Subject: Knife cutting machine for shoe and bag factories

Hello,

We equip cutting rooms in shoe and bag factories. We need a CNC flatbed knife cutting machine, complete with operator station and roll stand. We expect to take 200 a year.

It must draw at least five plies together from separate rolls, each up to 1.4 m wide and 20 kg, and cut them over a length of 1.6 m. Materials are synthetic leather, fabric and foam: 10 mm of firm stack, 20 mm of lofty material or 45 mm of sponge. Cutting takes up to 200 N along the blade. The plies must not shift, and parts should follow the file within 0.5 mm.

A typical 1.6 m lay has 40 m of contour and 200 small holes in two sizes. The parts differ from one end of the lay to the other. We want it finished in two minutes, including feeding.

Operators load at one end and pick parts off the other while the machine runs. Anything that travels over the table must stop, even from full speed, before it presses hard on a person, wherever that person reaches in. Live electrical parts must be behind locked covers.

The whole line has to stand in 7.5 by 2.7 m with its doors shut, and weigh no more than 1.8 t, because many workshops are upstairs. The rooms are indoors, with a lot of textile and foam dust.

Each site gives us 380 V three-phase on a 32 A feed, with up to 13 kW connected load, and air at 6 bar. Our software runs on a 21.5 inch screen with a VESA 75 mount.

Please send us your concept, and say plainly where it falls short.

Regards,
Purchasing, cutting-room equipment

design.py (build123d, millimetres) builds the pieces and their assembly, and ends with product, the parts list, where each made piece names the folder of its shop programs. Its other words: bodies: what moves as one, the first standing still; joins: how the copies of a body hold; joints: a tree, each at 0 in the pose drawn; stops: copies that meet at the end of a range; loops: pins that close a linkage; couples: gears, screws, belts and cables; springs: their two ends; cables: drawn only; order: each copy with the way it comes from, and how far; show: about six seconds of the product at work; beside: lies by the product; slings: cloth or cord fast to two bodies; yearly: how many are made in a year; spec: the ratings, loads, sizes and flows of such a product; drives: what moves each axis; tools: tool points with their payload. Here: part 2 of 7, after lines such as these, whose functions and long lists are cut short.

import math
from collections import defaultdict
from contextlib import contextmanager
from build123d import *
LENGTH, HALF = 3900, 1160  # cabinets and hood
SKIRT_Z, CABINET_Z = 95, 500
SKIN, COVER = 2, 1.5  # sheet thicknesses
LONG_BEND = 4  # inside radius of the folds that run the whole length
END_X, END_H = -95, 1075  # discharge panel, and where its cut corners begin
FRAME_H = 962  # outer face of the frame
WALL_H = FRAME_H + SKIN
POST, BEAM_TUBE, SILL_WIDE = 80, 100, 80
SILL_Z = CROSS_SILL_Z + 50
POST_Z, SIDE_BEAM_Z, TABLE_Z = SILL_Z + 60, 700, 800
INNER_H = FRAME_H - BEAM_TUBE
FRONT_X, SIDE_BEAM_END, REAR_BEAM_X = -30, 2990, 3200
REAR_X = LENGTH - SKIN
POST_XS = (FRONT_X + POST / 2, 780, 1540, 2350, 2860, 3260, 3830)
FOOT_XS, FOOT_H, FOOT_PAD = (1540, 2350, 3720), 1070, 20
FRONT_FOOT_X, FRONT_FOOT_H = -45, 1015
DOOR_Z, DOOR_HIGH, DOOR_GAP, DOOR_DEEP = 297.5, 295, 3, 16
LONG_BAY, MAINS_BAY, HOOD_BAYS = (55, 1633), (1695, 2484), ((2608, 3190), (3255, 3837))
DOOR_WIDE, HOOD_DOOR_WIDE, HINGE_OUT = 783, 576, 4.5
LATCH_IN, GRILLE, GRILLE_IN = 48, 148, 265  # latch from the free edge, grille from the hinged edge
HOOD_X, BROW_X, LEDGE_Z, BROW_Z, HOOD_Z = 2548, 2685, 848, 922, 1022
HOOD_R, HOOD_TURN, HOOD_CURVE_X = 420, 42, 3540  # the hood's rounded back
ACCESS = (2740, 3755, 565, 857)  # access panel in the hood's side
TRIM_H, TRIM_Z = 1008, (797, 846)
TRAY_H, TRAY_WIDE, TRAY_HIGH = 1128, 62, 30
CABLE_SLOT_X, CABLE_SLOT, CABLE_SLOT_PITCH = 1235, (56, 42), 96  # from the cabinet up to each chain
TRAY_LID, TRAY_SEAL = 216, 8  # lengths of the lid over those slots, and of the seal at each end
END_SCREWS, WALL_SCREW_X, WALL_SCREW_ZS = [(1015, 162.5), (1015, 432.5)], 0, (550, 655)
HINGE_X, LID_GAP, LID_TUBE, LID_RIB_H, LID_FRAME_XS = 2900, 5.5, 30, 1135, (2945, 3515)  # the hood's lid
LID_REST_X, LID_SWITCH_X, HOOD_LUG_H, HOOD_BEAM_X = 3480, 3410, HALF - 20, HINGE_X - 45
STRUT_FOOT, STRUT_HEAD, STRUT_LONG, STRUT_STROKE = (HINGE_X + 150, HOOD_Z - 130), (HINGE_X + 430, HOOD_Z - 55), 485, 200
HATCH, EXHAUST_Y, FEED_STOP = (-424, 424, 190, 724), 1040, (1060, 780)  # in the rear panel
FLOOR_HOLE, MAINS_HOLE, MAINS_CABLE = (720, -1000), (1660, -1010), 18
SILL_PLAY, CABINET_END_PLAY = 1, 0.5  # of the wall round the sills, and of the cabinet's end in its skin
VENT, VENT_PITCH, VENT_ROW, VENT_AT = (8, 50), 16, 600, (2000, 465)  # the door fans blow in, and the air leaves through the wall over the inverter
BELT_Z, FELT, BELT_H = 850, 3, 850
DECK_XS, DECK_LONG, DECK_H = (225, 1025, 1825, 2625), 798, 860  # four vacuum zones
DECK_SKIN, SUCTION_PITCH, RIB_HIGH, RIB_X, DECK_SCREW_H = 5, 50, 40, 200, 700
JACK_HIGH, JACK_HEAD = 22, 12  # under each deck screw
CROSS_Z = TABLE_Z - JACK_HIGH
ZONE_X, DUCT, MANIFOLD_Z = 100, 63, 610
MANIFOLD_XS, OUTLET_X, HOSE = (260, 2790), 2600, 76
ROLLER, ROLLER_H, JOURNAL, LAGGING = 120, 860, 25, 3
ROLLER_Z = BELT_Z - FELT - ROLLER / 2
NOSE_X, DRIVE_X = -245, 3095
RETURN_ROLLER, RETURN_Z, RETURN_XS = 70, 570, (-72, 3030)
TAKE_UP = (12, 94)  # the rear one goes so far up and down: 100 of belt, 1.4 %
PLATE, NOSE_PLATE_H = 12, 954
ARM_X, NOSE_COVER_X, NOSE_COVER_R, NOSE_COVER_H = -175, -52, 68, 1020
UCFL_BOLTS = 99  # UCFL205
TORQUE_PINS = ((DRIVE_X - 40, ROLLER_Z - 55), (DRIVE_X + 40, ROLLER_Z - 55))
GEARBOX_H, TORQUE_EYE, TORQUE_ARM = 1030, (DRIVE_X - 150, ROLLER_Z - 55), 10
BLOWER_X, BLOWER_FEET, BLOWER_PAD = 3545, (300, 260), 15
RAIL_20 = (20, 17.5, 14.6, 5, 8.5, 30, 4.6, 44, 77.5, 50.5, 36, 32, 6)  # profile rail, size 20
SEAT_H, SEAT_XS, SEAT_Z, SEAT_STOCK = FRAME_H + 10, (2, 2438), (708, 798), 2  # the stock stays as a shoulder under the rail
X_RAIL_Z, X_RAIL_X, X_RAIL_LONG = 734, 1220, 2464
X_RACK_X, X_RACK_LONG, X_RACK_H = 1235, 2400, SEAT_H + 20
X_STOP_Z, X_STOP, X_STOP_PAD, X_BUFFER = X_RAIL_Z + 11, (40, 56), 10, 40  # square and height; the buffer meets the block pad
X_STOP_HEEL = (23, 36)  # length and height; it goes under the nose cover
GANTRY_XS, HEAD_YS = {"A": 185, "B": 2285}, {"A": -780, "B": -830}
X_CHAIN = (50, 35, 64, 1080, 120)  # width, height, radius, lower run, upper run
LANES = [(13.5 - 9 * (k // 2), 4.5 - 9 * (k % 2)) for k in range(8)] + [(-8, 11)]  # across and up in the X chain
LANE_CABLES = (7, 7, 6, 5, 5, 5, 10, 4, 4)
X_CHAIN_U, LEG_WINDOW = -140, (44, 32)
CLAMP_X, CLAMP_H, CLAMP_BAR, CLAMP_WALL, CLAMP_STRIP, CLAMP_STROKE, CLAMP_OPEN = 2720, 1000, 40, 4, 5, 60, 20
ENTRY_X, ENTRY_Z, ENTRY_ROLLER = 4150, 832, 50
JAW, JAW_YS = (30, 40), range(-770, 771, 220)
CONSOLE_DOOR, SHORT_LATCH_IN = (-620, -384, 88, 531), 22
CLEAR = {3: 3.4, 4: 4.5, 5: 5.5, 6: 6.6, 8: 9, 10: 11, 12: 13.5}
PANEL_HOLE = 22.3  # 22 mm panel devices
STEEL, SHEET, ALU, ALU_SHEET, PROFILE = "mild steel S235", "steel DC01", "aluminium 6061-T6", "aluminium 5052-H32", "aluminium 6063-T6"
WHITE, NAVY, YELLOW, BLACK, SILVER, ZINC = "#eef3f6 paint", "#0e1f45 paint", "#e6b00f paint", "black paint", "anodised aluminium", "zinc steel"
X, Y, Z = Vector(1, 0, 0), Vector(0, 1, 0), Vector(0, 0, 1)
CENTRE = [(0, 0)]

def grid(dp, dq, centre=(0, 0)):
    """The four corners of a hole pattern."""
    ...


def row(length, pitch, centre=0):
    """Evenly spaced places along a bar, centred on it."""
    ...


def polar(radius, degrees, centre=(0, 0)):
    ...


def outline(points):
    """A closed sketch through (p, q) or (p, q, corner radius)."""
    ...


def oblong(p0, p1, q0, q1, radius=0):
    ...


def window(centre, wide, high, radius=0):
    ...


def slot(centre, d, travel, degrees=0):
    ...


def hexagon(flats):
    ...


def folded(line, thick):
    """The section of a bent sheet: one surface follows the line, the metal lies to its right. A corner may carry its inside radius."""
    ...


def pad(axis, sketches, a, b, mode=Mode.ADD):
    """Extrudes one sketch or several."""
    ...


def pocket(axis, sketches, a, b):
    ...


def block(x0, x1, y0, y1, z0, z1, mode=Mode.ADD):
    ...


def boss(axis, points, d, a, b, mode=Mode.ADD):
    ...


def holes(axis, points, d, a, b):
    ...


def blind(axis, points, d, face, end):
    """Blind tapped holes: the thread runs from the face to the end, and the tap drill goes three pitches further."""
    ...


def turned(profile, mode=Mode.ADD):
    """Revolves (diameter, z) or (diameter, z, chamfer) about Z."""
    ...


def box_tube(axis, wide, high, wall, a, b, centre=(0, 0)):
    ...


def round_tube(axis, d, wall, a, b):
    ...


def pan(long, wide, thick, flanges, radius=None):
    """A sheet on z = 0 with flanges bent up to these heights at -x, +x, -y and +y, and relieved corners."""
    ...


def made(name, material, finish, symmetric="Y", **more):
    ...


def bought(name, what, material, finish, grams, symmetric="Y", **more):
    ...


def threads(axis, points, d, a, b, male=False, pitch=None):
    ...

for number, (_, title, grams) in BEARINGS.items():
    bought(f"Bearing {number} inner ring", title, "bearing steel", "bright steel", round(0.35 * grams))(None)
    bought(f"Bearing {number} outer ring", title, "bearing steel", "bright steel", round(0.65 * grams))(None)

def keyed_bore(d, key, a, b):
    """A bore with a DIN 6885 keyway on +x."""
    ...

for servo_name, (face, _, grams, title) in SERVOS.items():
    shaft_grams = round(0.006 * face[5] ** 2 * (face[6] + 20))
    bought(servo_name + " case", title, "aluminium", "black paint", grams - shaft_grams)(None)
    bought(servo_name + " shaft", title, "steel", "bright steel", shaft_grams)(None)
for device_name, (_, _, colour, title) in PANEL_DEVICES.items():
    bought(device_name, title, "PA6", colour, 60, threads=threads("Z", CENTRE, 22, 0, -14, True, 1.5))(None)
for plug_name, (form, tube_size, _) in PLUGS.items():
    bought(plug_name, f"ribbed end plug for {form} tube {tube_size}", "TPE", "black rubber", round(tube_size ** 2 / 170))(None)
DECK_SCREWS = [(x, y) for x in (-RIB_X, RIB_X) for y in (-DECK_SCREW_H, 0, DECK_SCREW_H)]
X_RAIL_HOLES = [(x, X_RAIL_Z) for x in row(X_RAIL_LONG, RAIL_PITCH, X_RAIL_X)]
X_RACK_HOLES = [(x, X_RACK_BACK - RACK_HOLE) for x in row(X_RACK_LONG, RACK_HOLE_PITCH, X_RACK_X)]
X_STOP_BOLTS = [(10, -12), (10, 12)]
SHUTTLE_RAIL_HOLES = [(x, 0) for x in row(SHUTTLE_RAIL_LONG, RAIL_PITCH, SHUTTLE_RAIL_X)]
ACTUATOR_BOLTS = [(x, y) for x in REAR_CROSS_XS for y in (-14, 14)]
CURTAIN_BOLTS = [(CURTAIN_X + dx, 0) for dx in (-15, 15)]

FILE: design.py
@made("Long sill", STEEL, WHITE)
def make_long_sill():
    with BuildPart() as part:
        box_tube("X", POST, POST_Z - SILL_Z, 3, END_X + SKIN, REAR_X, (0, (POST_Z - SILL_Z) / 2))
    return part.part


@made("Blower bearer", STEEL, WHITE)
def make_blower_bearer():
    with BuildPart() as part:
        box_tube("Y", POST, POST_Z - SILL_Z, 4, POST - FRAME_H, FRAME_H - POST, (0, (SILL_Z - POST_Z) / 2))
    return part.part


def tapped_pad(side, thick, d):
    with BuildPart() as part:
        block(-side / 2, side / 2, -side / 2, side / 2, 0, thick)
        holes("Z", CENTRE, d, 0, thick)
    return part.part


@made("Blower pad", STEEL, WHITE)
def make_blower_pad():
    return tapped_pad(50, BLOWER_PAD, 8)


def frame_post(screws=()):
    with BuildPart() as part:
        box_tube("Z", POST, POST, 3, 0, SIDE_BEAM_Z - POST_Z)
        for z in screws:
            holes("Y", [(WALL_SCREW_X - POST_XS[0], z - POST_Z)], 4, POST / 2 - 3, POST / 2)
    return part.part


@made("Post", STEEL, WHITE)
def make_post():
    return frame_post()


@made("Front post", STEEL, WHITE, None)
def make_front_post():
    return frame_post(WALL_SCREW_ZS)


@made("Side beam", STEEL, WHITE)
def make_side_beam():
    with BuildPart() as part:
        box_tube("X", BEAM_TUBE, BEAM_TUBE, 5, FRONT_X, SIDE_BEAM_END, (0, -BEAM_TUBE / 2))
    return part.part


@made("Rear beam", STEEL, WHITE)
def make_rear_beam():
    with BuildPart() as part:
        box_tube("X", BEAM_TUBE, BEAM_TUBE, 5, REAR_BEAM_X, REAR_X, (0, -BEAM_TUBE / 2))
        holes("Z", SHUTTLE_RAIL_HOLES + CURTAIN_BOLTS, 5, -5, 0)
    return part.part


def cross_member(ys, thread):
    with BuildPart() as part:
        box_tube("Y", 50, 70, 5, -INNER_H, INNER_H, (0, -35))
        holes("Z", [(0, y) for y in ys], thread, -5, 0)
    return part.part


@made("Cross member", STEEL, WHITE, threads=threads("Z", [(0, y) for _, y in DECK_SCREWS[:3]], 10, 0, -5, pitch=1))
def make_cross_member():
    return cross_member([y for _, y in DECK_SCREWS[:3]], 10)


@made("Rear cross member", STEEL, WHITE)
def make_rear_cross_member():
    return cross_member([y for _, y in ACTUATOR_BOLTS[:2]], 5)


@made("Nose arm", STEEL, WHITE)
def make_nose_arm():
    with BuildPart() as part:
        box_tube("X", POST, POST, 3, ARM_X, FRONT_X, (0, -POST / 2))
        holes("Y", [(ARM_X + 28, -34)], 24, -POST / 2, POST / 2)
    return part.part


def tube_cap(side):
    with BuildPart() as part:
        pad("Z", window((0, 0), side, side, 6), 0, 3)
    return part.part


@made("Arm cap", STEEL, WHITE)
def make_arm_cap():
    return tube_cap(POST)


@made("Beam cap", STEEL, WHITE)
def make_beam_cap():
    return tube_cap(BEAM_TUBE)


NOSE_STUDS = ((NOSE_X + 95, ROLLER_Z), (NOSE_X + 170, ROLLER_Z))


def roller_seat(x):
    """A slot, open above, for a roller's stub, and the bolt holes of its bearing."""
    pocket("Y", slot((x, ROLLER_Z + 50), 42, 100, 90), -PLATE, PLATE)
    holes("Y", grid(UCFL_BOLTS, 0, (x, ROLLER_Z))[::2], 12, -PLATE, PLATE)


@made("Nose plate", STEEL, WHITE)
def make_nose_plate():
    with BuildPart() as part:
        pad("Y", outline([(FRONT_X - 3, SIDE_BEAM_Z), (FRONT_X - 3, TRIM_Z[1] - 3), (NOSE_X - 66, TRIM_Z[1] - 3, 45), (NOSE_X - 66, ROLLER_Z - 60, 45), (ARM_X, ROLLER_Z - 60), (ARM_X, SIDE_BEAM_Z)]), -PLATE / 2, PLATE / 2)
        roller_seat(NOSE_X)
        holes("Y", NOSE_STUDS, 6, -PLATE, PLATE)
    return part.part


@made("Drive plate", STEEL, WHITE)
def make_drive_plate():
    with BuildPart() as part:
        pad("Y", outline([(SIDE_BEAM_END - 80, SIDE_BEAM_Z - 10, 5), (REAR_BEAM_X + 80, SIDE_BEAM_Z - 10, 5), (REAR_BEAM_X + 80, TABLE_Z - 10, 5), (DRIVE_X + 75, BELT_Z - 15, 5), (DRIVE_X - 75, BELT_Z - 15, 5), (SIDE_BEAM_END - 80, TABLE_Z - 10, 5)]), -PLATE / 2, PLATE / 2)
        roller_seat(DRIVE_X)
        holes("Y", [TORQUE_EYE], 8, -PLATE, PLATE)
    return part.part


RETURN_H, RETURN_AXLE, TAKE_UP_BOLT, TAKE_UP_LUG = 890, 20, 120, 26
TAKE_UP_Z = RETURN_Z + RETURN_AXLE / 2 + TAKE_UP_BOLT - TAKE_UP[1] - PLATE  # the lug's underside


@made("Return bracket", STEEL, "grey paint")
def make_return_bracket():
    with BuildPart() as part:
        pad("Y", outline([(FRONT_X, SIDE_BEAM_Z - POST), (FRONT_X - 80, SIDE_BEAM_Z - POST), (FRONT_X - 80, RETURN_Z - 38, 8), (FRONT_X, RETURN_Z - 38)]), -4, 4)
        holes("Y", [(RETURN_XS[0], RETURN_Z)], CLEAR[10], -4, 4)
        holes("Y", [(FRONT_X - 13, RETURN_Z)], 9, -4, 4)
    return part.part


@made("Take-up bracket", STEEL, WHITE)
def make_take_up_bracket():
    with BuildPart() as part:
        x0, x1, (up, down) = POST_XS[4] + POST / 2, RETURN_XS[1] + 30, TAKE_UP
        pad("Y", outline([(x0, RETURN_Z - down - 36), (x1, RETURN_Z - down - 26, 8), (x1, RETURN_Z + 60, 8), (x0, RETURN_Z + 90)]), -4, 4)
        pocket("Y", slot((RETURN_XS[1], RETURN_Z + (up - down) / 2), CLEAR[10], up + down, 90), -4, 4)
    return part.part


@made("Take-up lug", STEEL, WHITE)
def make_take_up_lug():
    with BuildPart() as part:
        block(-20, 20, -TAKE_UP_LUG / 2, TAKE_UP_LUG / 2, 0, PLATE)
        holes("Z", CENTRE, 12, 0, PLATE)
    return part.part


SEAT_SHOULDER_Z = X_RAIL_Z - RAIL_20[0] / 2


def rail_seat_bar():
    with BuildPart() as part:
        block(*SEAT_XS, -5, 5 + SEAT_STOCK, *SEAT_Z)
    return part.part


@made("Rail seat", STEEL, "dark grey paint", None)
def make_rail_seat():
    """Milled on the welded frame: one face for rail and rack, and a shoulder for the rail."""
    with BuildPart() as part:
        add(rail_seat_bar())
        block(*SEAT_XS, 5, 5 + SEAT_STOCK, SEAT_SHOULDER_Z, SEAT_Z[1], Mode.SUBTRACT)
        holes("Y", X_RAIL_HOLES + X_RACK_HOLES, 5, -5, 5)
    return part.part


@made("Stop pad", STEEL, "dark grey paint")
def make_stop_pad():
    """Lies under an end stop, on z = 0."""
    with BuildPart() as part:
        pad("Z", window((0, 0), X_STOP[0], X_STOP[0]), 0, X_STOP_PAD)
        holes("Z", X_STOP_BOLTS, 6, 0, X_STOP_PAD)
    return part.part


@made("Rack bar", STEEL, "bright steel")
def make_rack_bar():
    with BuildPart() as part:
        block(X_RACK_X - X_RACK_LONG / 2, X_RACK_X + X_RACK_LONG / 2, -10, 10, X_RACK_HOLES[0][1] - 10, X_RACK_HOLES[0][1] + 10)
        holes("Y", X_RACK_HOLES, CLEAR[5], -10, 10)
    return part.part


@made("End stop", STEEL, ZINC)
def make_end_stop():
    """Stands on z = 0; its buffer points along +x, and a long heel lies behind its screws."""
    with BuildPart() as part:
        square, high = X_STOP
        half, back, heel = square / 2, X_STOP_HEEL[0] - square / 2, X_STOP_HEEL[1]
        pad("Y", outline([(-half, 0), (half, 0), (half, high), (back, high), (back, heel, 10.5), (-half, heel)]), -half, half)
        holes("Z", X_STOP_BOLTS, CLEAR[6], 0, high)
        blind("X", [(0, X_BUFFER)], 6, half, half - 12)
    return part.part


@made("Home dog", STEEL, WHITE)
def make_home_dog():
    with BuildPart() as part:
        block(-20, 20, -10, 10, 0, 20)
    return part.part


# ================================================================ skins
SLOPE = math.radians(HOOD_TURN)
HOOD_KNEE = (HOOD_CURVE_X + HOOD_R * math.tan(SLOPE / 2), HOOD_Z)
HOOD_LIP = polar(HOOD_R * math.tan(SLOPE / 2) + 12, -HOOD_TURN, HOOD_KNEE)
REAR_Z = HOOD_Z - (LENGTH - HOOD_KNEE[0]) * math.tan(SLOPE)
HOOD_SCREWS = [(x, HOOD_LUG_H) for x in (BROW_X + 45, HINGE_X - 60)]
HATCH_SCREWS = [(y, z) for y in (HATCH[0] + 12, 0, HATCH[1] - 12) for z in (HATCH[2] + 12, HATCH[3] - 12)]
CABLE_SLOT_XS = [CABLE_SLOT_X + side * CABLE_SLOT_PITCH / 2 for side in (-1, 1)]
ACCESS_SCREWS = [(x, z) for x in (ACCESS[0] + 12, (ACCESS[0] + ACCESS[1]) / 2, ACCESS[1] - 12) for z in (ACCESS[2] + 12, ACCESS[3] - 12)]
X_CHAIN_Z = CABINET_Z + SKIN + X_CHAIN[1] / 2 + X_CHAIN[2]
X_CHAIN_FEET = {name: x + way * (X_CHAIN_U + X_CHAIN[3] - 15) for (name, x), way in zip(GANTRY_XS.items(), (1, -1))}
ANCHOR_XS = [*X_CHAIN_FEET.values(), CABLE_SLOT_X]  # for both chains, and the lid between them
X_CHAIN_BOLTS = [(x, dy) for x in ANCHOR_XS for dy in (-10, 10)]


def bay(span):
    return oblong(*span, DOOR_Z - DOOR_HIGH / 2, DOOR_Z + DOOR_HIGH / 2, 2)


def cabinet(side):
    with BuildPart() as part:
        line = [(side * WALL_H, CABINET_Z), (side * HALF, CABINET_Z, LONG_BEND), (side * HALF, SKIRT_Z, LONG_BEND), (side * WALL_H, SKIRT_Z)]
        pad("X", folded(line[::side], SKIN), 0, HOOD_X)
        pocket("Y", [bay(LONG_BAY), bay(MAINS_BAY)], side * (HALF - 3), side * HALF)
        pocket("Z", [window((x, side * FOOT_H), 76, 76, 5) for x in FOOT_XS[:2]], SKIRT_Z, SKIRT_Z + SKIN)
        if side < 0:  # cable ways to the chains and to the floor
            pocket("Z", [window((x, -TRAY_H), *CABLE_SLOT, 6) for x in CABLE_SLOT_XS], CABINET_Z - SKIN, CABINET_Z)
            holes("Z", [(x, dy - TRAY_H) for x, dy in X_CHAIN_BOLTS], CLEAR[4], CABINET_Z - SKIN, CABINET_Z)
            holes("Z", [FLOOR_HOLE], 56, SKIRT_Z, SKIRT_Z + SKIN)
            holes("Z", [MAINS_HOLE], 32.5, SKIRT_Z, SKIRT_Z + SKIN)
    return part.part


@made("Near cabinet", SHEET, WHITE)
def make_near_cabinet():
    return cabinet(-1)


@made("Far cabinet", SHEET, WHITE)
def make_far_cabinet():
    return cabinet(1)


@made("Cabinet end", SHEET, WHITE)
def make_cabinet_end():
    """Stands on the near cabinet's floor, and shuts it off from the open corner."""
    with BuildPart() as part:
        inset = SKIN + CABINET_END_PLAY
        low, high, out = SKIRT_Z + SKIN, CABINET_Z - inset, HALF - inset
        pad("X", outline([(-WALL_H, low), (-out, low, LONG_BEND), (-out, high, LONG_BEND), (-WALL_H, high)]), 0, SKIN)
    return part.part


@made("Side wall", SHEET, WHITE)
def make_side_wall():
    """It is the cabinet's back too, and goes down to its floor."""
    with BuildPart() as part:
        block(FRONT_X, HOOD_X, -SKIN / 2, SKIN / 2, SKIRT_Z, SEAT_Z[0])
        half = SILL_WIDE / 2 + SILL_PLAY
        pocket("Y", [oblong(x - half, x + half, SKIRT_Z, SILL_Z + SILL_PLAY) for x in (FRONT_FOOT_X, *FOOT_XS[:2])], -SKIN, SKIN)
        pocket("Y", [slot((x, VENT_AT[1]), VENT[0], VENT[1] - VENT[0], 90) for x in row(VENT_ROW, VENT_PITCH, VENT_AT[0])], -SKIN, SKIN)
        holes("Y", [(WALL_SCREW_X, z) for z in WALL_SCREW_ZS], CLEAR[4], -SKIN, SKIN)
    return part.part


@made("Corner panel", SHEET, WHITE, "Z")
def make_corner_panel():
    with BuildPart() as part:
        inset, half = SKIN * (HALF - END_H) / math.hypot(END_X, HALF - END_H), (CABINET_Z - SKIRT_Z) / 2
        pad("Z", folded([(END_X, FRAME_H - POST), (END_X, END_H), (-inset, HALF)], SKIN), -half, half)
        holes("X", [(h, z - SKIRT_Z - half) for h, z in END_SCREWS], CLEAR[4], END_X, END_X + SKIN)
    return part.part


@made("End panel", SHEET, WHITE)
def make_end_panel():
    with BuildPart() as part:
        pad("X", oblong(3 - END_H, END_H - 3, SKIRT_Z, CABINET_Z, 2), END_X - SKIN, END_X)
        holes("X", [(side * h, z) for h, z in END_SCREWS for side in (-1, 1)], CLEAR[4], END_X - SKIN, END_X)
    return part.part


@made("Corner cap", SHEET, WHITE, "Z")
def make_corner_cap():
    with BuildPart() as part:
        pad("Z", outline([(0, WALL_H), (0, HALF - 2), (END_X + SKIN, END_H - 1), (END_X + SKIN, FRAME_H - POST), (FRONT_X, FRAME_H - POST), (FRONT_X, WALL_H)]), -SKIN / 2, SKIN / 2)
    return part.part


@made("Trim", SHEET, WHITE, "X")
def make_trim():
    with BuildPart() as part:
        half = (HOOD_X - FRONT_X) / 2
        pad("X", folded([(INNER_H + 10, TABLE_Z), (INNER_H + 10, TRIM_Z[1], LONG_BEND), (TRIM_H, TRIM_Z[1], LONG_BEND), (TRIM_H, TRIM_Z[0])], SKIN), -half, half)
    return part.part


@made("Chain tray", SHEET, WHITE)
def make_chain_tray():
    with BuildPart() as part:
        pad("X", folded([(TRAY_WIDE / 2, TRAY_HIGH), (TRAY_WIDE / 2, 0, LONG_BEND), (-TRAY_WIDE / 2, 0, LONG_BEND), (-TRAY_WIDE / 2, TRAY_HIGH)], SKIN), 0, HOOD_X - 10)
        pocket("Z", [window((x, 0), *CABLE_SLOT, 6) for x in CABLE_SLOT_XS], 0, SKIN)
        holes("Z", X_CHAIN_BOLTS, CLEAR[4], 0, SKIN)
    return part.part


@made("Tray lid", SHEET, WHITE)
def make_tray_lid():
    with BuildPart() as part:
        pad("Z", window((0, 0), TRAY_LID, TRAY_WIDE, 2), 0, SKIN)
        holes("Z", [(0, dy) for _, dy in X_CHAIN_BOLTS[:2]], CLEAR[4], 0, SKIN)
    return part.part


@bought("Tray seal", "split cable entry insert 58 x 28, IP54, pierced to suit", "rubber EPDM", "black rubber", 14, "X")
def make_tray_seal():
    """The chain's middle is y = 0, z = 0."""
    with BuildPart() as part:
        half, floor = TRAY_WIDE / 2 - SKIN + 0.15, -X_CHAIN[1] / 2
        top = floor + TRAY_HIGH - SKIN
        pad("X", outline([(-half, floor, LONG_BEND), (half, floor, LONG_BEND), (half, top), (-half, top)]), -TRAY_SEAL / 2, TRAY_SEAL / 2)
        for (across, up), d in zip(LANES, LANE_CABLES):
            holes("X", [(-across, -up)], d + 0.1, -TRAY_SEAL / 2, TRAY_SEAL / 2)
    return part.part


@made("Chain anchor", STEEL, WHITE)
def make_chain_anchor():
    with BuildPart() as part:
        block(-15, 15, -20, 20, -6, 0)
        holes("Z", [(0, dy) for _, dy in X_CHAIN_BOLTS[:2]], 4, -6, 0)
    return part.part


@made("Hood side", SHEET, WHITE)
def make_hood_side():
    with BuildPart() as part:
        pad("Y", outline([(HOOD_X, SKIRT_Z), (LENGTH, SKIRT_Z), (LENGTH, REAR_Z), (*HOOD_KNEE, HOOD_R), (BROW_X, HOOD_Z, 4), (BROW_X, LEDGE_Z), (HOOD_X, LEDGE_Z, 4)]), -SKIN / 2, SKIN / 2)
        pocket("Y", [bay(span) for span in HOOD_BAYS] + [oblong(ACCESS[0] + 24, ACCESS[1] - 24, ACCESS[2] + 24, ACCESS[3] - 24, 10)], -SKIN, SKIN)
        holes("Y", ACCESS_SCREWS, CLEAR[4], -SKIN, SKIN)
    return part.part


@made("Panel lug", STEEL, WHITE)
def make_panel_lug():
    return tapped_pad(20, 5, 4)


@made("Access panel", SHEET, WHITE)
def make_access_panel():
    with BuildPart() as part:
        pad("Y", oblong(*ACCESS, 4), -COVER / 2, COVER / 2)
        holes("Y", ACCESS_SCREWS, CLEAR[4], -COVER, COVER)
    return part.part


CHEEK_WIDE = HALF - SKIN - WALL_H
CHEEK_H, CHEEK_Z = WALL_H + CHEEK_WIDE / 2, 400


@made("Hood cheek", SHEET, WHITE)
def make_hood_cheek():
    with BuildPart() as part:
        pad("Y", folded([(HOOD_X, SKIRT_Z), (HOOD_X, LEDGE_Z), (BROW_X, LEDGE_Z), (BROW_X, BROW_Z)], SKIN), -CHEEK_WIDE / 2, CHEEK_WIDE / 2)
        holes("X", [(0, CHEEK_Z)], 70, HOOD_X, HOOD_X + SKIN)  # cable way
    return part.part


@made("Entry cheek", SHEET, WHITE)
def make_entry_cheek():
    with BuildPart() as part:
        block(2 - math.hypot(LENGTH - HOOD_LIP[0], REAR_Z - HOOD_LIP[1]), 0, -CHEEK_WIDE / 2, CHEEK_WIDE / 2, -SKIN, 0)
    return part.part


LID_H, LID_Z = HALF - 6, HOOD_Z - SKIN - LID_TUBE  # its edge, and the underside of its frame


@made("Hood top", SHEET, WHITE)
def make_hood_top():
    with BuildPart() as part:
        pad("Y", folded([(BROW_X, BROW_Z + 1), (BROW_X, HOOD_Z), (HINGE_X - LID_GAP, HOOD_Z)], SKIN), 2.5 - HALF, HALF - 2.5)
        holes("Z", [(x, side * h) for x, h in HOOD_SCREWS for side in (-1, 1)], CLEAR[6], HOOD_Z - SKIN, HOOD_Z)
    return part.part


@made("Hood lid", SHEET, WHITE)
def make_hood_lid():
    with BuildPart() as part:
        pad("Y", folded([(HINGE_X + LID_GAP, HOOD_Z), (*HOOD_KNEE, HOOD_R - SKIN), HOOD_LIP], SKIN), -LID_H, LID_H)
    return part.part


def lid_tube(axis, a, b):
    with BuildPart() as part:
        box_tube(axis, LID_TUBE, LID_TUBE, 2, a, b, (0, LID_Z + LID_TUBE / 2))
    return part.part


@made("Hood beam", STEEL, WHITE)
def make_hood_beam():
    return lid_tube("Y", 22 - HOOD_LUG_H, HOOD_LUG_H - 22)


@made("Lid beam", STEEL, WHITE)
def make_lid_beam():
    return lid_tube("Y", -LID_RIB_H - LID_TUBE / 2, LID_RIB_H + LID_TUBE / 2)


@made("Lid rib", STEEL, WHITE)
def make_lid_rib():
    return lid_tube("X", LID_FRAME_XS[0] + LID_TUBE / 2, LID_FRAME_XS[1] - LID_TUBE / 2)


LID_HINGE, KNUCKLE, KNUCKLES = "continuous weld-on hinge 50 x 2, pin 5, 2100 long", 140, 15


def lid_hinge_leaf(way):
    """The pin lies along y; way: the side on which the leaf lies, under the sheet."""
    half = KNUCKLE * KNUCKLES / 2
    with BuildPart() as part:
        block(5 * way, 25 * way, -half, half, -2 * SKIN, -SKIN)
        for k in range(way > 0, KNUCKLES, 2):
            a, b = k * KNUCKLE - half + 0.2, (k + 1) * KNUCKLE - half - 0.2
            boss("Y", CENTRE, 9, a, b)
            block(0, 6 * way, a, b, -2 * SKIN, -SKIN)
        boss("Y", CENTRE, *((5.1, -half, half, Mode.SUBTRACT) if way > 0 else (5, -half, half)))
    return part.part


@bought("Lid hinge fixed leaf", LID_HINGE, "steel", WHITE, 1450)
def make_lid_hinge_fixed_leaf():
    return lid_hinge_leaf(-1)


@bought("Lid hinge moving leaf", LID_HINGE, "steel", WHITE, 1100)
def make_lid_hinge_moving_leaf():
    return lid_hinge_leaf(1)


# The lid asks 190 N m shut and 105 open; both struts give 170 and 140. So it stays either way, and lifts with 25 N.
STRUT, STRUT_EYE, STRUT_PAD = f"gas spring with eyes 8/18, stroke {STRUT_STROKE}, length {STRUT_LONG}, 400 N", 10, 12
STRUT_H = HALF - SKIN - STRUT_PAD - STRUT_EYE / 2


def strut_eye(way):
    pad("Y", slot((0, 6 * way), 14, 12, 90), 0.1 - STRUT_EYE / 2, STRUT_EYE / 2 - 0.1)
    holes("Y", CENTRE, 8.1, -STRUT_EYE, STRUT_EYE)


@bought("Gas spring rod", STRUT, "steel", "chrome", 115)
def make_gas_spring_rod():
    """Its eye is the origin."""
    with BuildPart() as part:
        piston = STRUT_LONG - STRUT_STROKE - 45
        turned([(0, 12), (8, 12), (8, piston), (15.9, piston), (15.9, piston + 10), (0, piston + 10)])
        strut_eye(1)
    return part.part


@bought("Gas spring tube", STRUT, "steel", BLACK, 170)
def make_gas_spring_tube():
    """Its eye is the origin."""
    with BuildPart() as part:
        gland = -STRUT_STROKE - 45
        turned([(0, -12), (8, -12), (8, -20), (18, -20, 1), (18, gland - 17, 1), (8.1, gland - 17), (8.1, gland), (16, gland), (16, -35), (0, -35)])
        strut_eye(-1)
    return part.part


@bought("Strut pin", f"shoulder screw ISO 7379 8 x {STRUT_EYE}, M6, with thread lock", "steel", "blackened steel", 11, threads=threads("Z", CENTRE, 6, 0, -11, True))
def make_strut_pin():
    """The shoulder seats on z = 0."""
    with BuildPart() as part:
        turned([(0, -11), (6, -11, 0.7), (6, 0), (8, 0), (8, STRUT_EYE), (13, STRUT_EYE), (13, STRUT_EYE + 5.5, 0.5), (0, STRUT_EYE + 5.5)])
        pocket("Z", hexagon(4), STRUT_EYE + 2.5, STRUT_EYE + 5.5)
    return part.part


@made("Strut pad", STEEL, WHITE)
def make_strut_pad():
    return tapped_pad(40, STRUT_PAD, 6)


@made("Strut lug", STEEL, WHITE)
def make_strut_lug():
    with BuildPart() as part:
        block(-12.5, 12.5, -STRUT_PAD / 2, STRUT_PAD / 2, -12, LID_Z - STRUT_HEAD[1])
        holes("Y", CENTRE, 6, -STRUT_PAD, STRUT_PAD)
    return part.part


@made("Switch lug", STEEL, WHITE, threads=threads("Z", CENTRE, 12, 0, -10, pitch=1))
def make_switch_lug():
    with BuildPart() as part:
        block(-20, 20, -18, 18, -10, 0)
        holes("Z", CENTRE, 12, -10, 0)
    return part.part


@made("Hood lug", STEEL, WHITE)
def make_hood_lug():
    with BuildPart() as part:
        block(-20, 20, -18, 18, -6, 0)
        holes("Z", CENTRE, 6, -6, 0)
    return part.part


@made("Rear panel", SHEET, WHITE)
def make_rear_panel():
    with BuildPart() as part:
        pad("X", oblong(SKIN - HALF, HALF - SKIN, SKIRT_Z, REAR_Z - 3), -SKIN, 0)
        pocket("X", oblong(HATCH[0] + 24, HATCH[1] - 24, HATCH[2] + 24, HATCH[3] - 24, 10), -SKIN, 0)  # the blower slides out here
        holes("X", HATCH_SCREWS, CLEAR[4], -SKIN, 0)
        holes("X", [(side * FEED_STOP[0], FEED_STOP[1]) for side in (-1, 1)], PANEL_HOLE, -SKIN, 0)
        holes("X", [(EXHAUST_Y, BLOWER_Z + BLOWER_PORT[2])], HOSE + 0.4, -SKIN, 0)
    return part.part


@made("Blower hatch", SHEET, WHITE)
def make_blower_hatch():
    with BuildPart() as part:
        pad("X", oblong(*HATCH, 4), 0, COVER)
        pocket("X", [slot((y, z), 8, 200) for y in (-240, 0, 240) for z in range(260, 661, 25)], 0, COVER)  # the motor's cooling air
        holes("X", HATCH_SCREWS, CLEAR[4], 0, COVER)
    return part.part


@made("Nose cover", SHEET, WHITE)
def make_nose_cover():
    with BuildPart() as part:
        r = NOSE_COVER_R
        pad("Y", outline([(NOSE_COVER_X, ROLLER_Z - r), (NOSE_COVER_X, ROLLER_Z + r), (NOSE_X - r, ROLLER_Z + r, r), (NOSE_X - r, ROLLER_Z - r, r)]), -SKIN / 2, SKIN / 2)
        holes("Y", NOSE_STUDS, CLEAR[6], -SKIN, SKIN)
    return part.part


NOSE_RIM = NOSE_COVER_H - SKIN - FRAME_H


@made("Nose rim", SHEET, WHITE)
def make_nose_rim():
    with BuildPart() as part:
        with BuildSketch(Plane.XZ):
            for r, mode in ((NOSE_COVER_R, Mode.ADD), (NOSE_COVER_R - COVER, Mode.SUBTRACT)):
                with Locations((NOSE_X, ROLLER_Z)):
                    Circle(r, mode=mode)
                    Rectangle(NOSE_COVER_X - NOSE_X, 2 * r, align=(Align.MIN, Align.CENTER), mode=mode)
        extrude(amount=NOSE_RIM / 2, both=True)
    return part.part


NOSE_STANDOFF = NOSE_COVER_H - SKIN - NOSE_PLATE_H - PLATE / 2


def standoff(d, flats, length, stud):
    with BuildPart() as part:
        pad("Z", hexagon(flats), 0, length)
        boss("Z", CENTRE, d, -stud, 0)
        holes("Z", CENTRE, d, length - min(2.5 * d, length - 2), length)
    return part.part


@bought("Nose standoff", f"hexagon standoff M6 x {NOSE_STANDOFF:g}, male and female", "steel", ZINC, 36, threads=threads("Z", CENTRE, 6, 0, -10, True) + threads("Z", CENTRE, 6, NOSE_STANDOFF, NOSE_STANDOFF - 15))
def make_nose_standoff():
    return standoff(6, 10, NOSE_STANDOFF, 10)


@bought("Tray standoff", f"hexagon standoff M4 x {TRAY_HIGH - SKIN}, male and female", "steel", ZINC, 8, threads=threads("Z", CENTRE, 4, 0, -10, True) + threads("Z", CENTRE, 4, TRAY_HIGH - SKIN, TRAY_HIGH - SKIN - 10))
def make_tray_standoff():
    return standoff(4, 7, TRAY_HIGH - SKIN, 10)


# ================================================================ doors: the outer face on z = 0, the hinges at -x
DOOR_TALL = DOOR_HIGH - 2 * DOOR_GAP
LATCH_SCREWS, FAN_SCREWS = (-34, 34), 105
STOP_BUTTON_X, ISOLATOR_AT = 443, (1775, 388)
LONG_DOOR_XS = (LONG_BAY[0] + DOOR_GAP + DOOR_WIDE / 2, LONG_BAY[1] - DOOR_GAP - DOOR_WIDE / 2)
KEEPER_Z, KEEPER_LAP, TONGUE_Z, TONGUE = DOOR_DEEP + 0.6, 5, DOOR_DEEP + 3.3, 3  # a keeper lies between the door's rim and its tongue
BUTTON_TURN_X, DOOR_EARTH = DOOR_WIDE / 2 - 60, (-355, -70)


def door(wide, tall=DOOR_TALL, latch_in=LATCH_IN, fan=None, button=None):
    with BuildPart() as part:
        pan(wide, tall, COVER, [DOOR_DEEP] * 4)
        if latch_in:
            holes("Z", [(wide / 2 - latch_in, 0)], 19, 0, COVER)
            holes("Z", [(wide / 2 - latch_in, dy) for dy in LATCH_SCREWS], CLEAR[4], 0, COVER)
        if fan:
            holes("Z", [fan], 116, 0, COVER)
            holes("Z", grid(FAN_SCREWS, FAN_SCREWS, fan), CLEAR[4], 0, COVER)
        if button:
            holes("Z", [button], PANEL_HOLE, 0, COVER)
    return part.part


DOOR_FAN = (GRILLE_IN - DOOR_WIDE / 2, 0)
DOOR_STOP_BUTTON = (STOP_BUTTON_X - LONG_BAY[0] - DOOR_GAP - DOOR_WIDE / 2, DOOR_Z - 334)
DOOR_ISOLATOR = (ISOLATOR_AT[0] - sum(MAINS_BAY) / 2, DOOR_Z - ISOLATOR_AT[1])


@made("Stop door", SHEET, NAVY)
def make_stop_door():
    return door(DOOR_WIDE, latch_in=0, fan=DOOR_FAN, button=DOOR_STOP_BUTTON)


@made("Fan door", SHEET, NAVY)
def make_fan_door():
    return door(DOOR_WIDE, fan=DOOR_FAN)


@made("Isolator door", SHEET, NAVY)
def make_isolator_door():
    return door(DOOR_WIDE, button=DOOR_ISOLATOR)


@made("Plain door", SHEET, NAVY)
def make_plain_door():
    return door(DOOR_WIDE)


@made("Blank door", SHEET, NAVY)
def make_blank_door():
    return door(DOOR_WIDE, latch_in=0)


@made("Hood door", SHEET, NAVY)
def make_hood_door():
    return door(HOOD_DOOR_WIDE)


def hinge_leaf(way):
    """The pin lies along y, before the face z = 0; way: the side on which the leaf lies."""
    with BuildPart() as part:
        spans = [(-8, 8)] if way > 0 else [(-20, -8.2), (8.2, 20)]
        for a, b in spans:
            boss("Y", [(0, -HINGE_OUT)], 8, a, b)
            block(0, 6 * way, a, b, -2, 0)
        block(4.5 * way, 16 * way, -20, 20, -2, 0)
        if way > 0:
            holes("Y", [(0, -HINGE_OUT)], 4.1, -8, 8)
        else:
            boss("Y", [(0, -HINGE_OUT)], 4, -20, 20)
    return part.part


@bought("Hinge frame leaf", "weld-on butt hinge 40 x 32", "steel", WHITE, 14)
def make_hinge_frame_leaf():
    return hinge_leaf(-1)


@bought("Hinge door leaf", "weld-on butt hinge 40 x 32", "steel", NAVY, 11)
def make_hinge_door_leaf():
    return hinge_leaf(1)


LATCH = "lever latch for cabinets 28 x 92, quarter turn with detent and key lock"


@bought("Latch body", LATCH, "zinc", "satin chrome", 70, threads=threads("Z", [(0, y) for y in LATCH_SCREWS], 4, 0, -6))
def make_latch_body():
    with BuildPart() as part:
        pad("Z", slot((0, 0), 28, 64, 90), -7, 0)
        boss("Z", CENTRE, 18.5, 0, 16)
        holes("Z", CENTRE, 10.1, -7, 16)
        holes("Z", [(0, y) for y in LATCH_SCREWS], 4, -6, 0)
    return part.part


@bought("Latch lever", LATCH, "zinc", "chrome", 40, threads=threads("Z", CENTRE, 5, TONGUE_Z + TONGUE - 0.2, 6))
def make_latch_lever():
    with BuildPart() as part:
        pad("Z", slot((0, 0), 15, 58, 90), -12, -7.1)
        boss("Z", CENTRE, 10, -7.1, TONGUE_Z)
        block(-4, 4, -4, 4, TONGUE_Z, TONGUE_Z + TONGUE - 0.2)
        holes("Z", CENTRE, 5, 6, TONGUE_Z + TONGUE)
        pocket("Z", window((0, 0), 2, 8), -12, -8)  # keyhole
    return part.part


def latch_tongue(reach):
    with BuildPart() as part:
        pad("Z", oblong(-10, reach, -10, 10, 8), TONGUE_Z, TONGUE_Z + TONGUE)
        pocket("Z", window((0, 0), 8.4, 8.4), TONGUE_Z, TONGUE_Z + TONGUE)
    return part.part


@made("Long tongue", STEEL, ZINC)
def make_long_tongue():
    return latch_tongue(LATCH_IN + KEEPER_LAP)


@made("Short tongue", STEEL, ZINC)
def make_short_tongue():
    return latch_tongue(SHORT_LATCH_IN + KEEPER_LAP)

@made("Door keeper", SHEET, WHITE)
def make_door_keeper():
    """Stands on the wall's inner face; the door's edge is x = 0. It is bent to set the door's play."""
    with BuildPart() as part:
        pad("Y", folded([(31, 0), (9, 0), (9, KEEPER_Z - SKIN), (-KEEPER_LAP, KEEPER_Z - SKIN)], SKIN), -20, 20)
    return part.part


@made("Door boss", STEEL, NAVY)
def make_door_boss():
    return tapped_pad(20, TONGUE_Z - COVER, 6)


@bought("Shoulder screw", "pan head shoulder screw DIN 923 M6 x 4", "steel", ZINC, 6, threads=threads("Z", CENTRE, 6, 0, -9, True))
def make_shoulder_screw():
    """The shoulder seats on z = 0."""
    with BuildPart() as part:
        turned([(0, -9), (6, -9, 0.7), (6, 0), (8, 0), (8, 4), (13, 4), (13, 7.1, 0.6), (0, 7.1)])
        block(-0.8, 0.8, -7, 7, 5.6, 7.1, Mode.SUBTRACT)
    return part.part


BUTTON_SHIM, WAVE_WASHER = 0.3, 0.5


def flat_ring(bore, outside, thick):
    with BuildPart() as part:
        round_tube("Z", outside, (outside - bore) / 2, 0, thick)
    return part.part


@bought("Shim ring", f"shim ring DIN 988 8 x 14 x {BUTTON_SHIM}", "steel", "bright steel", 0.3)
def make_shim_ring():
    return flat_ring(8.1, 14, BUTTON_SHIM)


@bought("Wave washer M8", "DIN137 M8", "spring steel", "bright steel", 0.6)
def make_wave_washer():
    return flat_ring(8.4, 16, WAVE_WASHER)


GRILLE_SET = "fan filter grille 148 x 148 with mat and M4 brass inserts"


@bought("Filter mat", GRILLE_SET, "felt", "#dfe5ec felt", 4)
def make_filter_mat():
    with BuildPart() as part:
        boss("Z", CENTRE, 116, -10.5, -5.5)
    return part.part


@bought("Filter grille", GRILLE_SET, "ABS", "#c9d2de plastic", 136, threads=threads("Z", grid(FAN_SCREWS, FAN_SCREWS), 4, 0, -8))
def make_filter_grille():
    with BuildPart() as part:
        pad("Z", window((0, 0), GRILLE, GRILLE, 4), -14, 0)
        pocket("Z", [window((0, y), GRILLE - 18, 4.5) for y in range(-60, 61, 10)], -14, -10)  # louvres
        holes("Z", CENTRE, 116, -10.5, 0)
        holes("Z", grid(FAN_SCREWS, FAN_SCREWS), 4, -8, 0)
    return part.part


@bought("Cabinet fan", "fan 120 x 38, 24 V 6 W", "PBT-GF30", "black plastic", 260)
def make_cabinet_fan():
    with BuildPart() as part:
        pad("Z", window((0, 0), 120, 120, 6), 0, 38)
        holes("Z", CENTRE, 114, 0, 38)
        holes("Z", grid(FAN_SCREWS, FAN_SCREWS), CLEAR[4], 0, 38)
        boss("Z", CENTRE, 48, 4, 38)
        pad("Z", [window((0, 0), 116, 5)], 34, 38)
        pad("Z", [outline([polar(22, a), polar(55, a + 15), polar(55, a + 55), polar(22, a + 45)]) for a in range(0, 360, 72)], 16, 18)
    return part.part


# ================================================================ vacuum deck and ducts
DECK_TOP = BELT_Z - FELT
MANIFOLD = (120, 100)


@made("Deck pan", ALU_SHEET, "aluminium")
def make_deck_pan():
    with BuildPart() as part:
        pan(DECK_LONG, 2 * DECK_H, SKIN, [SKIN + RIB_HIGH] * 4)
        holes("Z", DECK_SCREWS, CLEAR[6], 0, SKIN)
        holes("Z", [(ZONE_X, 0)], DUCT - 4, 0, SKIN)
    return part.part


@made("Deck rib", PROFILE, "aluminium")
def make_deck_rib():
    with BuildPart() as part:
        box_tube("Y", 20, RIB_HIGH, 2, 70 - DECK_H, DECK_H - 70, (0, RIB_HIGH / 2))
        holes("Z", [(0, y) for _, y in DECK_SCREWS[:3]], CLEAR[6], 0, RIB_HIGH)
    return part.part


@made("Deck skin", ALU_SHEET, SILVER)
def make_deck_skin():
    with BuildPart() as part:
        block(-DECK_LONG / 2, DECK_LONG / 2, -DECK_H, DECK_H, -DECK_SKIN, 0)
        holes("Z", [(x, y) for x in row(DECK_LONG, SUCTION_PITCH) for y in row(2 * DECK_H, SUCTION_PITCH)], 5.5, -DECK_SKIN, 0)
        with Locations(*DECK_SCREWS):
            CounterSinkHole(CLEAR[5] / 2, 5.6, counter_sink_angle=90)
    return part.part


@made("Deck jack", "free-cutting steel 11SMnPb30", ZINC, threads=threads("Z", CENTRE, 10, -JACK_HIGH - 13, -JACK_HEAD - 2, True, 1) + threads("Z", CENTRE, 5, 0, -12))
def make_deck_jack():
    """Set to a dial gauge on the head, within 3 up or down, and locked before the deck is laid on."""
    with BuildPart() as part:
        tip = -JACK_HIGH - 13
        turned([(0, tip), (10, tip, 0.7), (10, -JACK_HEAD - 2), (8.5, -JACK_HEAD - 2), (8.5, -JACK_HEAD), (24, -JACK_HEAD, 0.5), (24, 0, 0.5), (0, 0)])
        blind("Z", CENTRE, 5, 0, -12)
        holes("X", [(0, -JACK_HEAD / 2)], 5.5, 5.5, 12)  # for a pin spanner
    return part.part


@made("Deck spigot", PROFILE, "aluminium")
def make_deck_spigot():
    with BuildPart() as part:
        round_tube("Z", DUCT, 2, -40, 0)
    return part.part


@made("Manifold", SHEET, WHITE)
def make_manifold():
    """Upside down: the valves' side is z = 0."""
    with BuildPart() as part:
        middle = sum(MANIFOLD_XS) / 2
        pan(MANIFOLD_XS[1] - MANIFOLD_XS[0], MANIFOLD[0], SKIN, [MANIFOLD[1]] * 4, LONG_BEND)
        holes("Z", [(x + ZONE_X - middle, 0) for x in DECK_XS], DUCT - 4, 0, SKIN)
        holes("Y", [(OUTLET_X - middle, MANIFOLD[1] / 2)], HOSE - 6, -MANIFOLD[0] / 2, 0)
    return part.part


@made("Manifold lid", SHEET, WHITE)
def make_manifold_lid():
    with BuildPart() as part:
        block(*MANIFOLD_XS, -MANIFOLD[0] / 2, MANIFOLD[0] / 2, -SKIN, 0)
    return part.part


@made("Manifold hanger", STEEL, WHITE)
def make_manifold_hanger():
    with BuildPart() as part:
        block(-2.5, 2.5, -40, 40, MANIFOLD_Z + MANIFOLD[1] / 2, CROSS_Z - 70)
    return part.part


@made("Zone spigot", STEEL, WHITE)
def make_zone_spigot():
    with BuildPart() as part:
        round_tube("Z", DUCT, 2, 0, 60)
    return part.part


@made("Hose spigot", STEEL, WHITE)
def make_hose_spigot():
    with BuildPart() as part:
        round_tube("Z", HOSE, 3, 0, 70)
    return part.part


@bought("Zone valve", "butterfly valve 63 with sealed push-fit sockets and spring-return actuator 24 V 4 W", "PVC", "grey plastic", 700, threads=threads("X", [(0, -36)], 6, 40, DUCT / 2))
def make_zone_valve():
    with BuildPart() as part:
        turned([(DUCT, -50), (76, -50), (76, 50), (DUCT, 50), (DUCT, 20), (DUCT - 4, 20), (DUCT - 4, -20), (DUCT, -20)])
        for z in (-44, 28):
            turned([(76, z), (80, z), (80, z + 16), (76, z + 16)])
        holes("X", [(0, -36)], 6, 0, 40)
        block(-1, 1, -29.6, 29.6, -19, 19)  # the disc, open
        boss("Y", CENTRE, 20, -50, -31)
        pad("Y", window((0, 0), 56, 56, 6), -130, -50)
    return part.part


BLOWER_Z, BLOWER_PORT = POST_Z + BLOWER_PAD + 30, (75, 190, 62)  # underside; the ports from the middle, along the axis, and above the feet


@bought("Blower", "side-channel vacuum blower 7.5 kW 380 V, with relief valve set to 200 mbar and key lock in the terminal box's lid", "aluminium", "#9aa3ab paint", 72000, threads=threads("Y", [(side * BLOWER_PORT[0], BLOWER_PORT[2]) for side in (-1, 1)], HOSE, BLOWER_PORT[1], BLOWER_PORT[1] - 25, pitch=2))
def make_blower():
    with BuildPart() as part:
        across, mouth, high = BLOWER_PORT
        block(-175, 175, -160, 160, 0, 6)
        pad("Y", [window((side * across, high), 116, 112, 30) for side in (-1, 1)], -150, mouth)
        boss("Y", [(0, 235)], 450, -250, -165)  # side channel
        boss("Y", [(0, 235)], 300, -275, -140)
        pad("Y", outline([polar(r, 12 * k + a, (0, 245)) for k in range(30) for r, a in ((112, 0), (126, 1), (126, 4), (112, 5))]), -140, 150)  # finned motor
        boss("Y", [(0, 245)], 236, 150, 230)
        block(-60, 60, -50, 70, 360, 425)  # terminal box
        boss("Z", [(0, 50)], 20, 425, 432)  # key lock in its lid
        pocket("Z", window((0, 50), 2, 9), 429, 432)
        holes("Y", [(across, high), (-across, high)], HOSE, mouth - 25, mouth)
        holes("Z", grid(*BLOWER_FEET), CLEAR[8], 0, 6)
    return part.part


@bought("Blower mount", "rubber mount 40 x 30, stud and thread M8", "rubber", "black rubber", 70, threads=threads("Z", CENTRE, 8, 0, -12, True) + threads("Z", CENTRE, 8, 30, 18))
def make_blower_mount():
    with BuildPart() as part:
        turned([(0, -12), (8, -12), (8, 0), (40, 0), (40, 30), (8, 30), (8, 18), (0, 18)])
    return part.part


FILTER_AXIS, FILTER_INLET = (-40, -16), (-195, 210)  # the can's axis from the outlet's; the inlet's end, across and along


@bought("Vacuum filter", "in-line dust filter for vacuum blowers, 76 ports, 600 m3/h, pleated cartridge behind a clipped lid", "steel", "#9aa3ab paint", 7500, threads=threads("Z", CENTRE, HOSE, 0, -22, True, 2))
def make_vacuum_filter():
    with BuildPart() as part:
        end, along = FILTER_INLET
        pad("Z", hexagon(85), 0, 10)
        boss("Z", CENTRE, HOSE, -22, 50)
        boss("Z", [FILTER_AXIS], 220, 50, 500)
        boss("Z", [FILTER_AXIS], 228, 485, 510)  # the lid faces the hood's far door
        boss("X", [(FILTER_AXIS[1], along)], HOSE, end, FILTER_AXIS[0])
        holes("Z", [FILTER_AXIS], 216, 52, 508)
        holes("X", [(FILTER_AXIS[1], along)], 70, end, FILTER_AXIS[0])
        holes("Z", CENTRE, 68, -22, 52)
    return part.part


@bought("Silencer", "lined exhaust silencer for blowers, 76 thread, 480 long", "steel", "#9aa3ab paint", 4800, threads=threads("Z", CENTRE, HOSE, 0, -22, True, 2))
def make_silencer():
    with BuildPart() as part:
        turned([(68, -22), (HOSE, -22), (HOSE, 60), (140, 75), (140, 460), (HOSE, 480), (68, 480)])
    return part.part


# ================================================================ conveyor
STUB_IN, STUB_OUT, DRIVE_STUB_OUT, STUB_SEAT = ROLLER_H - 205, 1012, GEARBOX_H + 90, NOSE_PLATE_H + PLATE / 2
ROLLER_TUBE, ROLLER_WALL, ROLLER_DISC = ROLLER - 2 * LAGGING, 4, 15
ROLLER_DISC_HS = (STUB_IN + 5, ROLLER_H - ROLLER_DISC - 3)  # two discs in the tube's bore carry each stub


@made("Roller tube", STEEL, "black paint")
def make_roller_tube():
    with BuildPart() as part:
        round_tube("Y", ROLLER_TUBE, ROLLER_WALL, -ROLLER_H, ROLLER_H)
    return part.part


@bought("Roller lagging", f"rubber roller cover {ROLLER_TUBE} x {LAGGING}, 65 Shore A, bonded on, then ground true to the journals with a crown", "rubber", "black rubber", 2200)
def make_roller_lagging():
    with BuildPart() as part:
        bond = ROLLER_TUBE + 0.1
        turned([(bond, -ROLLER_H), (ROLLER - 1, -ROLLER_H), (ROLLER, -ROLLER_H / 2), (ROLLER, ROLLER_H / 2), (ROLLER - 1, ROLLER_H), (bond, ROLLER_H)])
    return part.part


@made("Roller disc", STEEL, "black paint")
def make_roller_disc():
    with BuildPart() as part:
        boss("Z", CENTRE, ROLLER_TUBE - 2 * ROLLER_WALL - 0.4, 0, ROLLER_DISC)  # the tube is cold drawn, with a close bore
        holes("Z", CENTRE, 38.2, 0, ROLLER_DISC)
    return part.part


def roller_stub(end, key=False):
    with BuildPart() as part:
        turned([(0, STUB_IN), (38, STUB_IN, 1), (38, STUB_SEAT - 2, 1), (JOURNAL - 0.02, STUB_SEAT - 2), (JOURNAL - 0.02, end, 1), (0, end)])
        if key:
            pocket("X", slot((0, end - 45), 8, 42, 90), JOURNAL / 2 - 4, JOURNAL)
    return part.part


@made("Roller stub", STEEL, "bright steel")
def make_roller_stub():
    return roller_stub(STUB_OUT)


@made("Drive stub", STEEL, "bright steel")
def make_drive_stub():
    return roller_stub(DRIVE_STUB_OUT, key=True)


@bought("Key 8x7x50", "parallel key DIN 6885 A 8 x 7 x 50", "steel", "bright steel", 21)
def make_drive_key():
    with BuildPart() as part:
        pad("Z", slot((0, 0), 8, 42), 0, 7)
    return part.part


UCFL = "two-bolt flange bearing, shaft 25, bolts 99 apart, one grub screw"  # the sizes of UCFL205


@bought("Flange bearing housing", UCFL, "cast iron", "#2f5f8f paint", 480)
def make_flange_bearing_housing():
    with BuildPart() as part:
        with BuildSketch():
            Circle(34)
            with GridLocations(UCFL_BOLTS, 0, 2, 1):
                Circle(15.5)
            add(outline([(-55, 14.4), (-12.5, 31.6), (12.5, 31.6), (55, 14.4), (55, -14.4), (12.5, -31.6), (-12.5, -31.6), (-55, -14.4)]))
        extrude(amount=14)
        boss("Z", CENTRE, 64, 14, 27)
        holes("Z", CENTRE, 33.8, 0, 27)
        holes("Z", grid(UCFL_BOLTS, 0)[::2], 16, 0, 14)
    return part.part


@bought("Flange bearing ring", UCFL, "bearing steel", "bright steel", 120, threads=threads("X", [(0, 31)], 6, -16.85, -JOURNAL / 2))
def make_flange_bearing_ring():
    with BuildPart() as part:
        round_tube("Z", 33.7, (33.7 - JOURNAL) / 2, 1.7, 35.8)
        holes("X", [(0, 31)], 6, -17, 0)
    return part.part


GEARBOX = "AC servo motor 750 W 220 V with hollow-shaft worm gearbox 30:1, 50 N m, 100 rpm, 17 bit absolute encoder"


@bought("Feed gearbox case", GEARBOX, "aluminium", "#2f5f8f paint", 5900, threads=threads("Z", [(x - DRIVE_X, z - ROLLER_Z) for x, z in TORQUE_PINS], 8, 0, 16))
def make_feed_gearbox_case():
    """The output's axis is z; the motor hangs toward -y."""
    with BuildPart() as part:
        pad("Z", oblong(-60, 84, -70, 60, 10), 0, 88)
        pad("Y", window((44, 44), 80, 80, -12), -240, -70)
        holes("Z", CENTRE, 40.1, 0, 88)
        holes("Z", [(x - DRIVE_X, z - ROLLER_Z) for x, z in TORQUE_PINS], 8, 0, 16)
    return part.part


@bought("Feed gearbox output", GEARBOX, "steel", "bright steel", 600, threads=threads("X", [(0, -7)], 6, -20, -JOURNAL / 2))
def make_feed_gearbox_output():
    with BuildPart() as part:
        boss("Z", CENTRE, 40, -14, 90)
        keyed_bore(JOURNAL, 8, -14, 90)
        holes("X", [(0, -7)], 6, -20, 0)
    return part.part


def spacer(d, bore, length):
    with BuildPart() as part:
        turned([(bore, 0), (d, 0, 0.5), (d, length, 0.5), (bore, length)])
    return part.part


TORQUE_BUSH_H, TORQUE_BUSH, TORQUE_SLEEVE = GEARBOX_H - TORQUE_ARM / 2, 20, 16


@made("Torque arm", STEEL, ZINC)
def make_torque_arm():
    """The gearbox rides on its stub, and this only keeps it from turning."""
    with BuildPart() as part:
        pad("Y", oblong(TORQUE_EYE[0] - 17, TORQUE_PINS[1][0] + 14, TORQUE_EYE[1] - 17, TORQUE_EYE[1] + 17, 12), -TORQUE_ARM / 2, TORQUE_ARM / 2)
        holes("Y", TORQUE_PINS, CLEAR[8], -TORQUE_ARM, TORQUE_ARM)
        holes("Y", [TORQUE_EYE], TORQUE_BUSH, -TORQUE_ARM, TORQUE_ARM)
    return part.part


@bought("Torque bush", "rubber and steel bush 8 x 20 x 10, inner sleeve 16 long", "steel", "black rubber", 16)
def make_torque_bush():
    with BuildPart() as part:
        end, outside = TORQUE_SLEEVE / 2, TORQUE_BUSH + 0.05
        turned([(8.2, -end), (14, -end), (14, -5), (outside, -5, 0.4), (outside, 5, 0.4), (14, 5), (14, end), (8.2, end)])
    return part.part


@made("Torque spacer", STEEL, ZINC)
def make_torque_spacer():
    return spacer(22, CLEAR[8], TORQUE_BUSH_H - TORQUE_SLEEVE / 2 - FRAME_H - PLATE)


ROLLERS = {"Return roller": (RETURN_ROLLER, ROLLER_H, RETURN_H, 9500), "Entry roller": (ENTRY_ROLLER, 930, 950, 7500)}  # diameter, half lengths of shell and axle, grams
for roller_name, (d, shell, axle, grams) in ROLLERS.items():
    title = f"conveyor roller {d} x {2 * shell} on ball bearings, axle 20 tapped M10"
    bought(roller_name + " shell", title, "steel", ZINC, round(0.6 * grams))(None)
    bought(roller_name + " axle", title, "steel", "bright steel", round(0.4 * grams), threads=threads("Y", CENTRE, 10, axle, axle - 20) + threads("Y", CENTRE, 10, -axle, 20 - axle))(None)


def make_roller_shell(name):
    d, half = ROLLERS[name][:2]
    with BuildPart() as part:
        round_tube("Y", d, (d - 20.1) / 2, -half, half)
        holes("Y", CENTRE, d - 4, 20 - half, half - 20)
        holes("Y", CENTRE, 20.2, -half, half)
    return part.part


def make_roller_axle(name):
    half = ROLLERS[name][2]
    with BuildPart() as part:
        boss("Y", CENTRE, 20, -half, half)
        for side in (-1, 1):
            holes("Y", CENTRE, 10, side * (half - 20), side * half)
    return part.part


BELT_WHEELS = ((NOSE_X, ROLLER_Z, ROLLER), (RETURN_XS[0], RETURN_Z, RETURN_ROLLER), (RETURN_XS[1], RETURN_Z, RETURN_ROLLER), (DRIVE_X, ROLLER_Z, ROLLER))


def belt_loop(out):
    """The line that lies so far outside the four rollers."""
    wheels = [(Vector(x, z), d / 2 + out) for x, z, d in BELT_WHEELS]
    normals = []
    for (a, ra), (b, rb) in zip(wheels, wheels[1:] + wheels[:1]):
        way, lean = (b - a).normalized(), (ra - rb) / (b - a).length
        normals.append(way * lean + way.cross(Z) * math.sqrt(1 - lean ** 2))
    corners = [c + (n1 + n2) * (r / (1 + n1.dot(n2))) for (c, r), n1, n2 in zip(wheels, normals[-1:] + normals, normals)]
    return outline([(p.X, p.Y, r) for p, (_, r) in zip(corners, wheels)])


@bought("Cutting belt", "porous polyester felt conveyor belt, 3 x 1700, spliced endless", "felt", "#5f6f94 felt", 16000, flexible=True)
def make_cutting_belt():
    with BuildPart() as part:
        pad("Y", belt_loop(FELT), -BELT_H, BELT_H)
        pocket("Y", belt_loop(0), -BELT_H, BELT_H)
    return part.part


# ================================================================ feeder
CLAMP_HALF, CYLINDER_BOLTS, CYLINDER_LONG, CYLINDER_DROP = CLAMP_H + 30, 32.5, CLAMP_STROKE + 44, 25  # a cylinder's top lies so far under the plies
CYLINDER_TOP = BELT_Z - CYLINDER_DROP
ROD_EXTENSION = CYLINDER_DROP + CLAMP_STRIP - 7
CLAMP_CYLINDER = f"double-acting compact air cylinder 32 x {CLAMP_STROKE}, inside thread M8, with reed switches"


@made("Clamp bar", STEEL, YELLOW)
def make_clamp_bar():
    with BuildPart() as part:
        box_tube("Y", CLAMP_BAR, CLAMP_BAR, CLAMP_WALL, -CLAMP_HALF, CLAMP_HALF, (0, CLAMP_BAR / 2))
        holes("Z", [(0, -CLAMP_H), (0, CLAMP_H)], CLEAR[8], 0, CLAMP_WALL)
        holes("Z", [(0, -CLAMP_H), (0, CLAMP_H)], 15, CLAMP_BAR - CLAMP_WALL, CLAMP_BAR)  # the screws clamp the lower wall only
    return part.part


@made("Clamp strip", "rubber", "black rubber")
def make_clamp_strip():
    with BuildPart() as part:
        block(-15, 15, -BELT_H, BELT_H, -CLAMP_STRIP, 0)
    return part.part


@made("Jaw pad", "rubber", "black rubber")
def make_jaw_pad():
    """The lower ones run in the feed table's slots, flush with it."""
    with BuildPart() as part:
        pad("Z", window((0, 0), *JAW, 3), -CLAMP_STRIP, 0)
    return part.part


@made("Rod extension", ALU, SILVER)
def make_rod_extension():
    return spacer(16, CLEAR[8], ROD_EXTENSION)


@bought("Clamp cylinder body", CLAMP_CYLINDER, "aluminium", SILVER, 330, threads=[t for a, b in ((0, -16), (-CYLINDER_LONG, 16 - CYLINDER_LONG)) for t in threads("Z", grid(CYLINDER_BOLTS, CYLINDER_BOLTS), 6, a, b)])
def make_clamp_cylinder_body():
    """The rod leaves the face z = 0."""
    with BuildPart() as part:
        pad("Z", window((0, 0), 47, 47, 6), -CYLINDER_LONG, 0)
        holes("Z", CENTRE, 12.1, -8, 0)
        holes("Z", CENTRE, 32, -8 - CLAMP_STROKE - 20, -8)
        for a, b in ((-16, 0), (-CYLINDER_LONG, 16 - CYLINDER_LONG)):
            holes("Z", grid(CYLINDER_BOLTS, CYLINDER_BOLTS), 6, a, b)
        boss("X", [(0, -9), (0, 9 - CYLINDER_LONG)], 11, 23, 36)  # push-in fittings
    return part.part
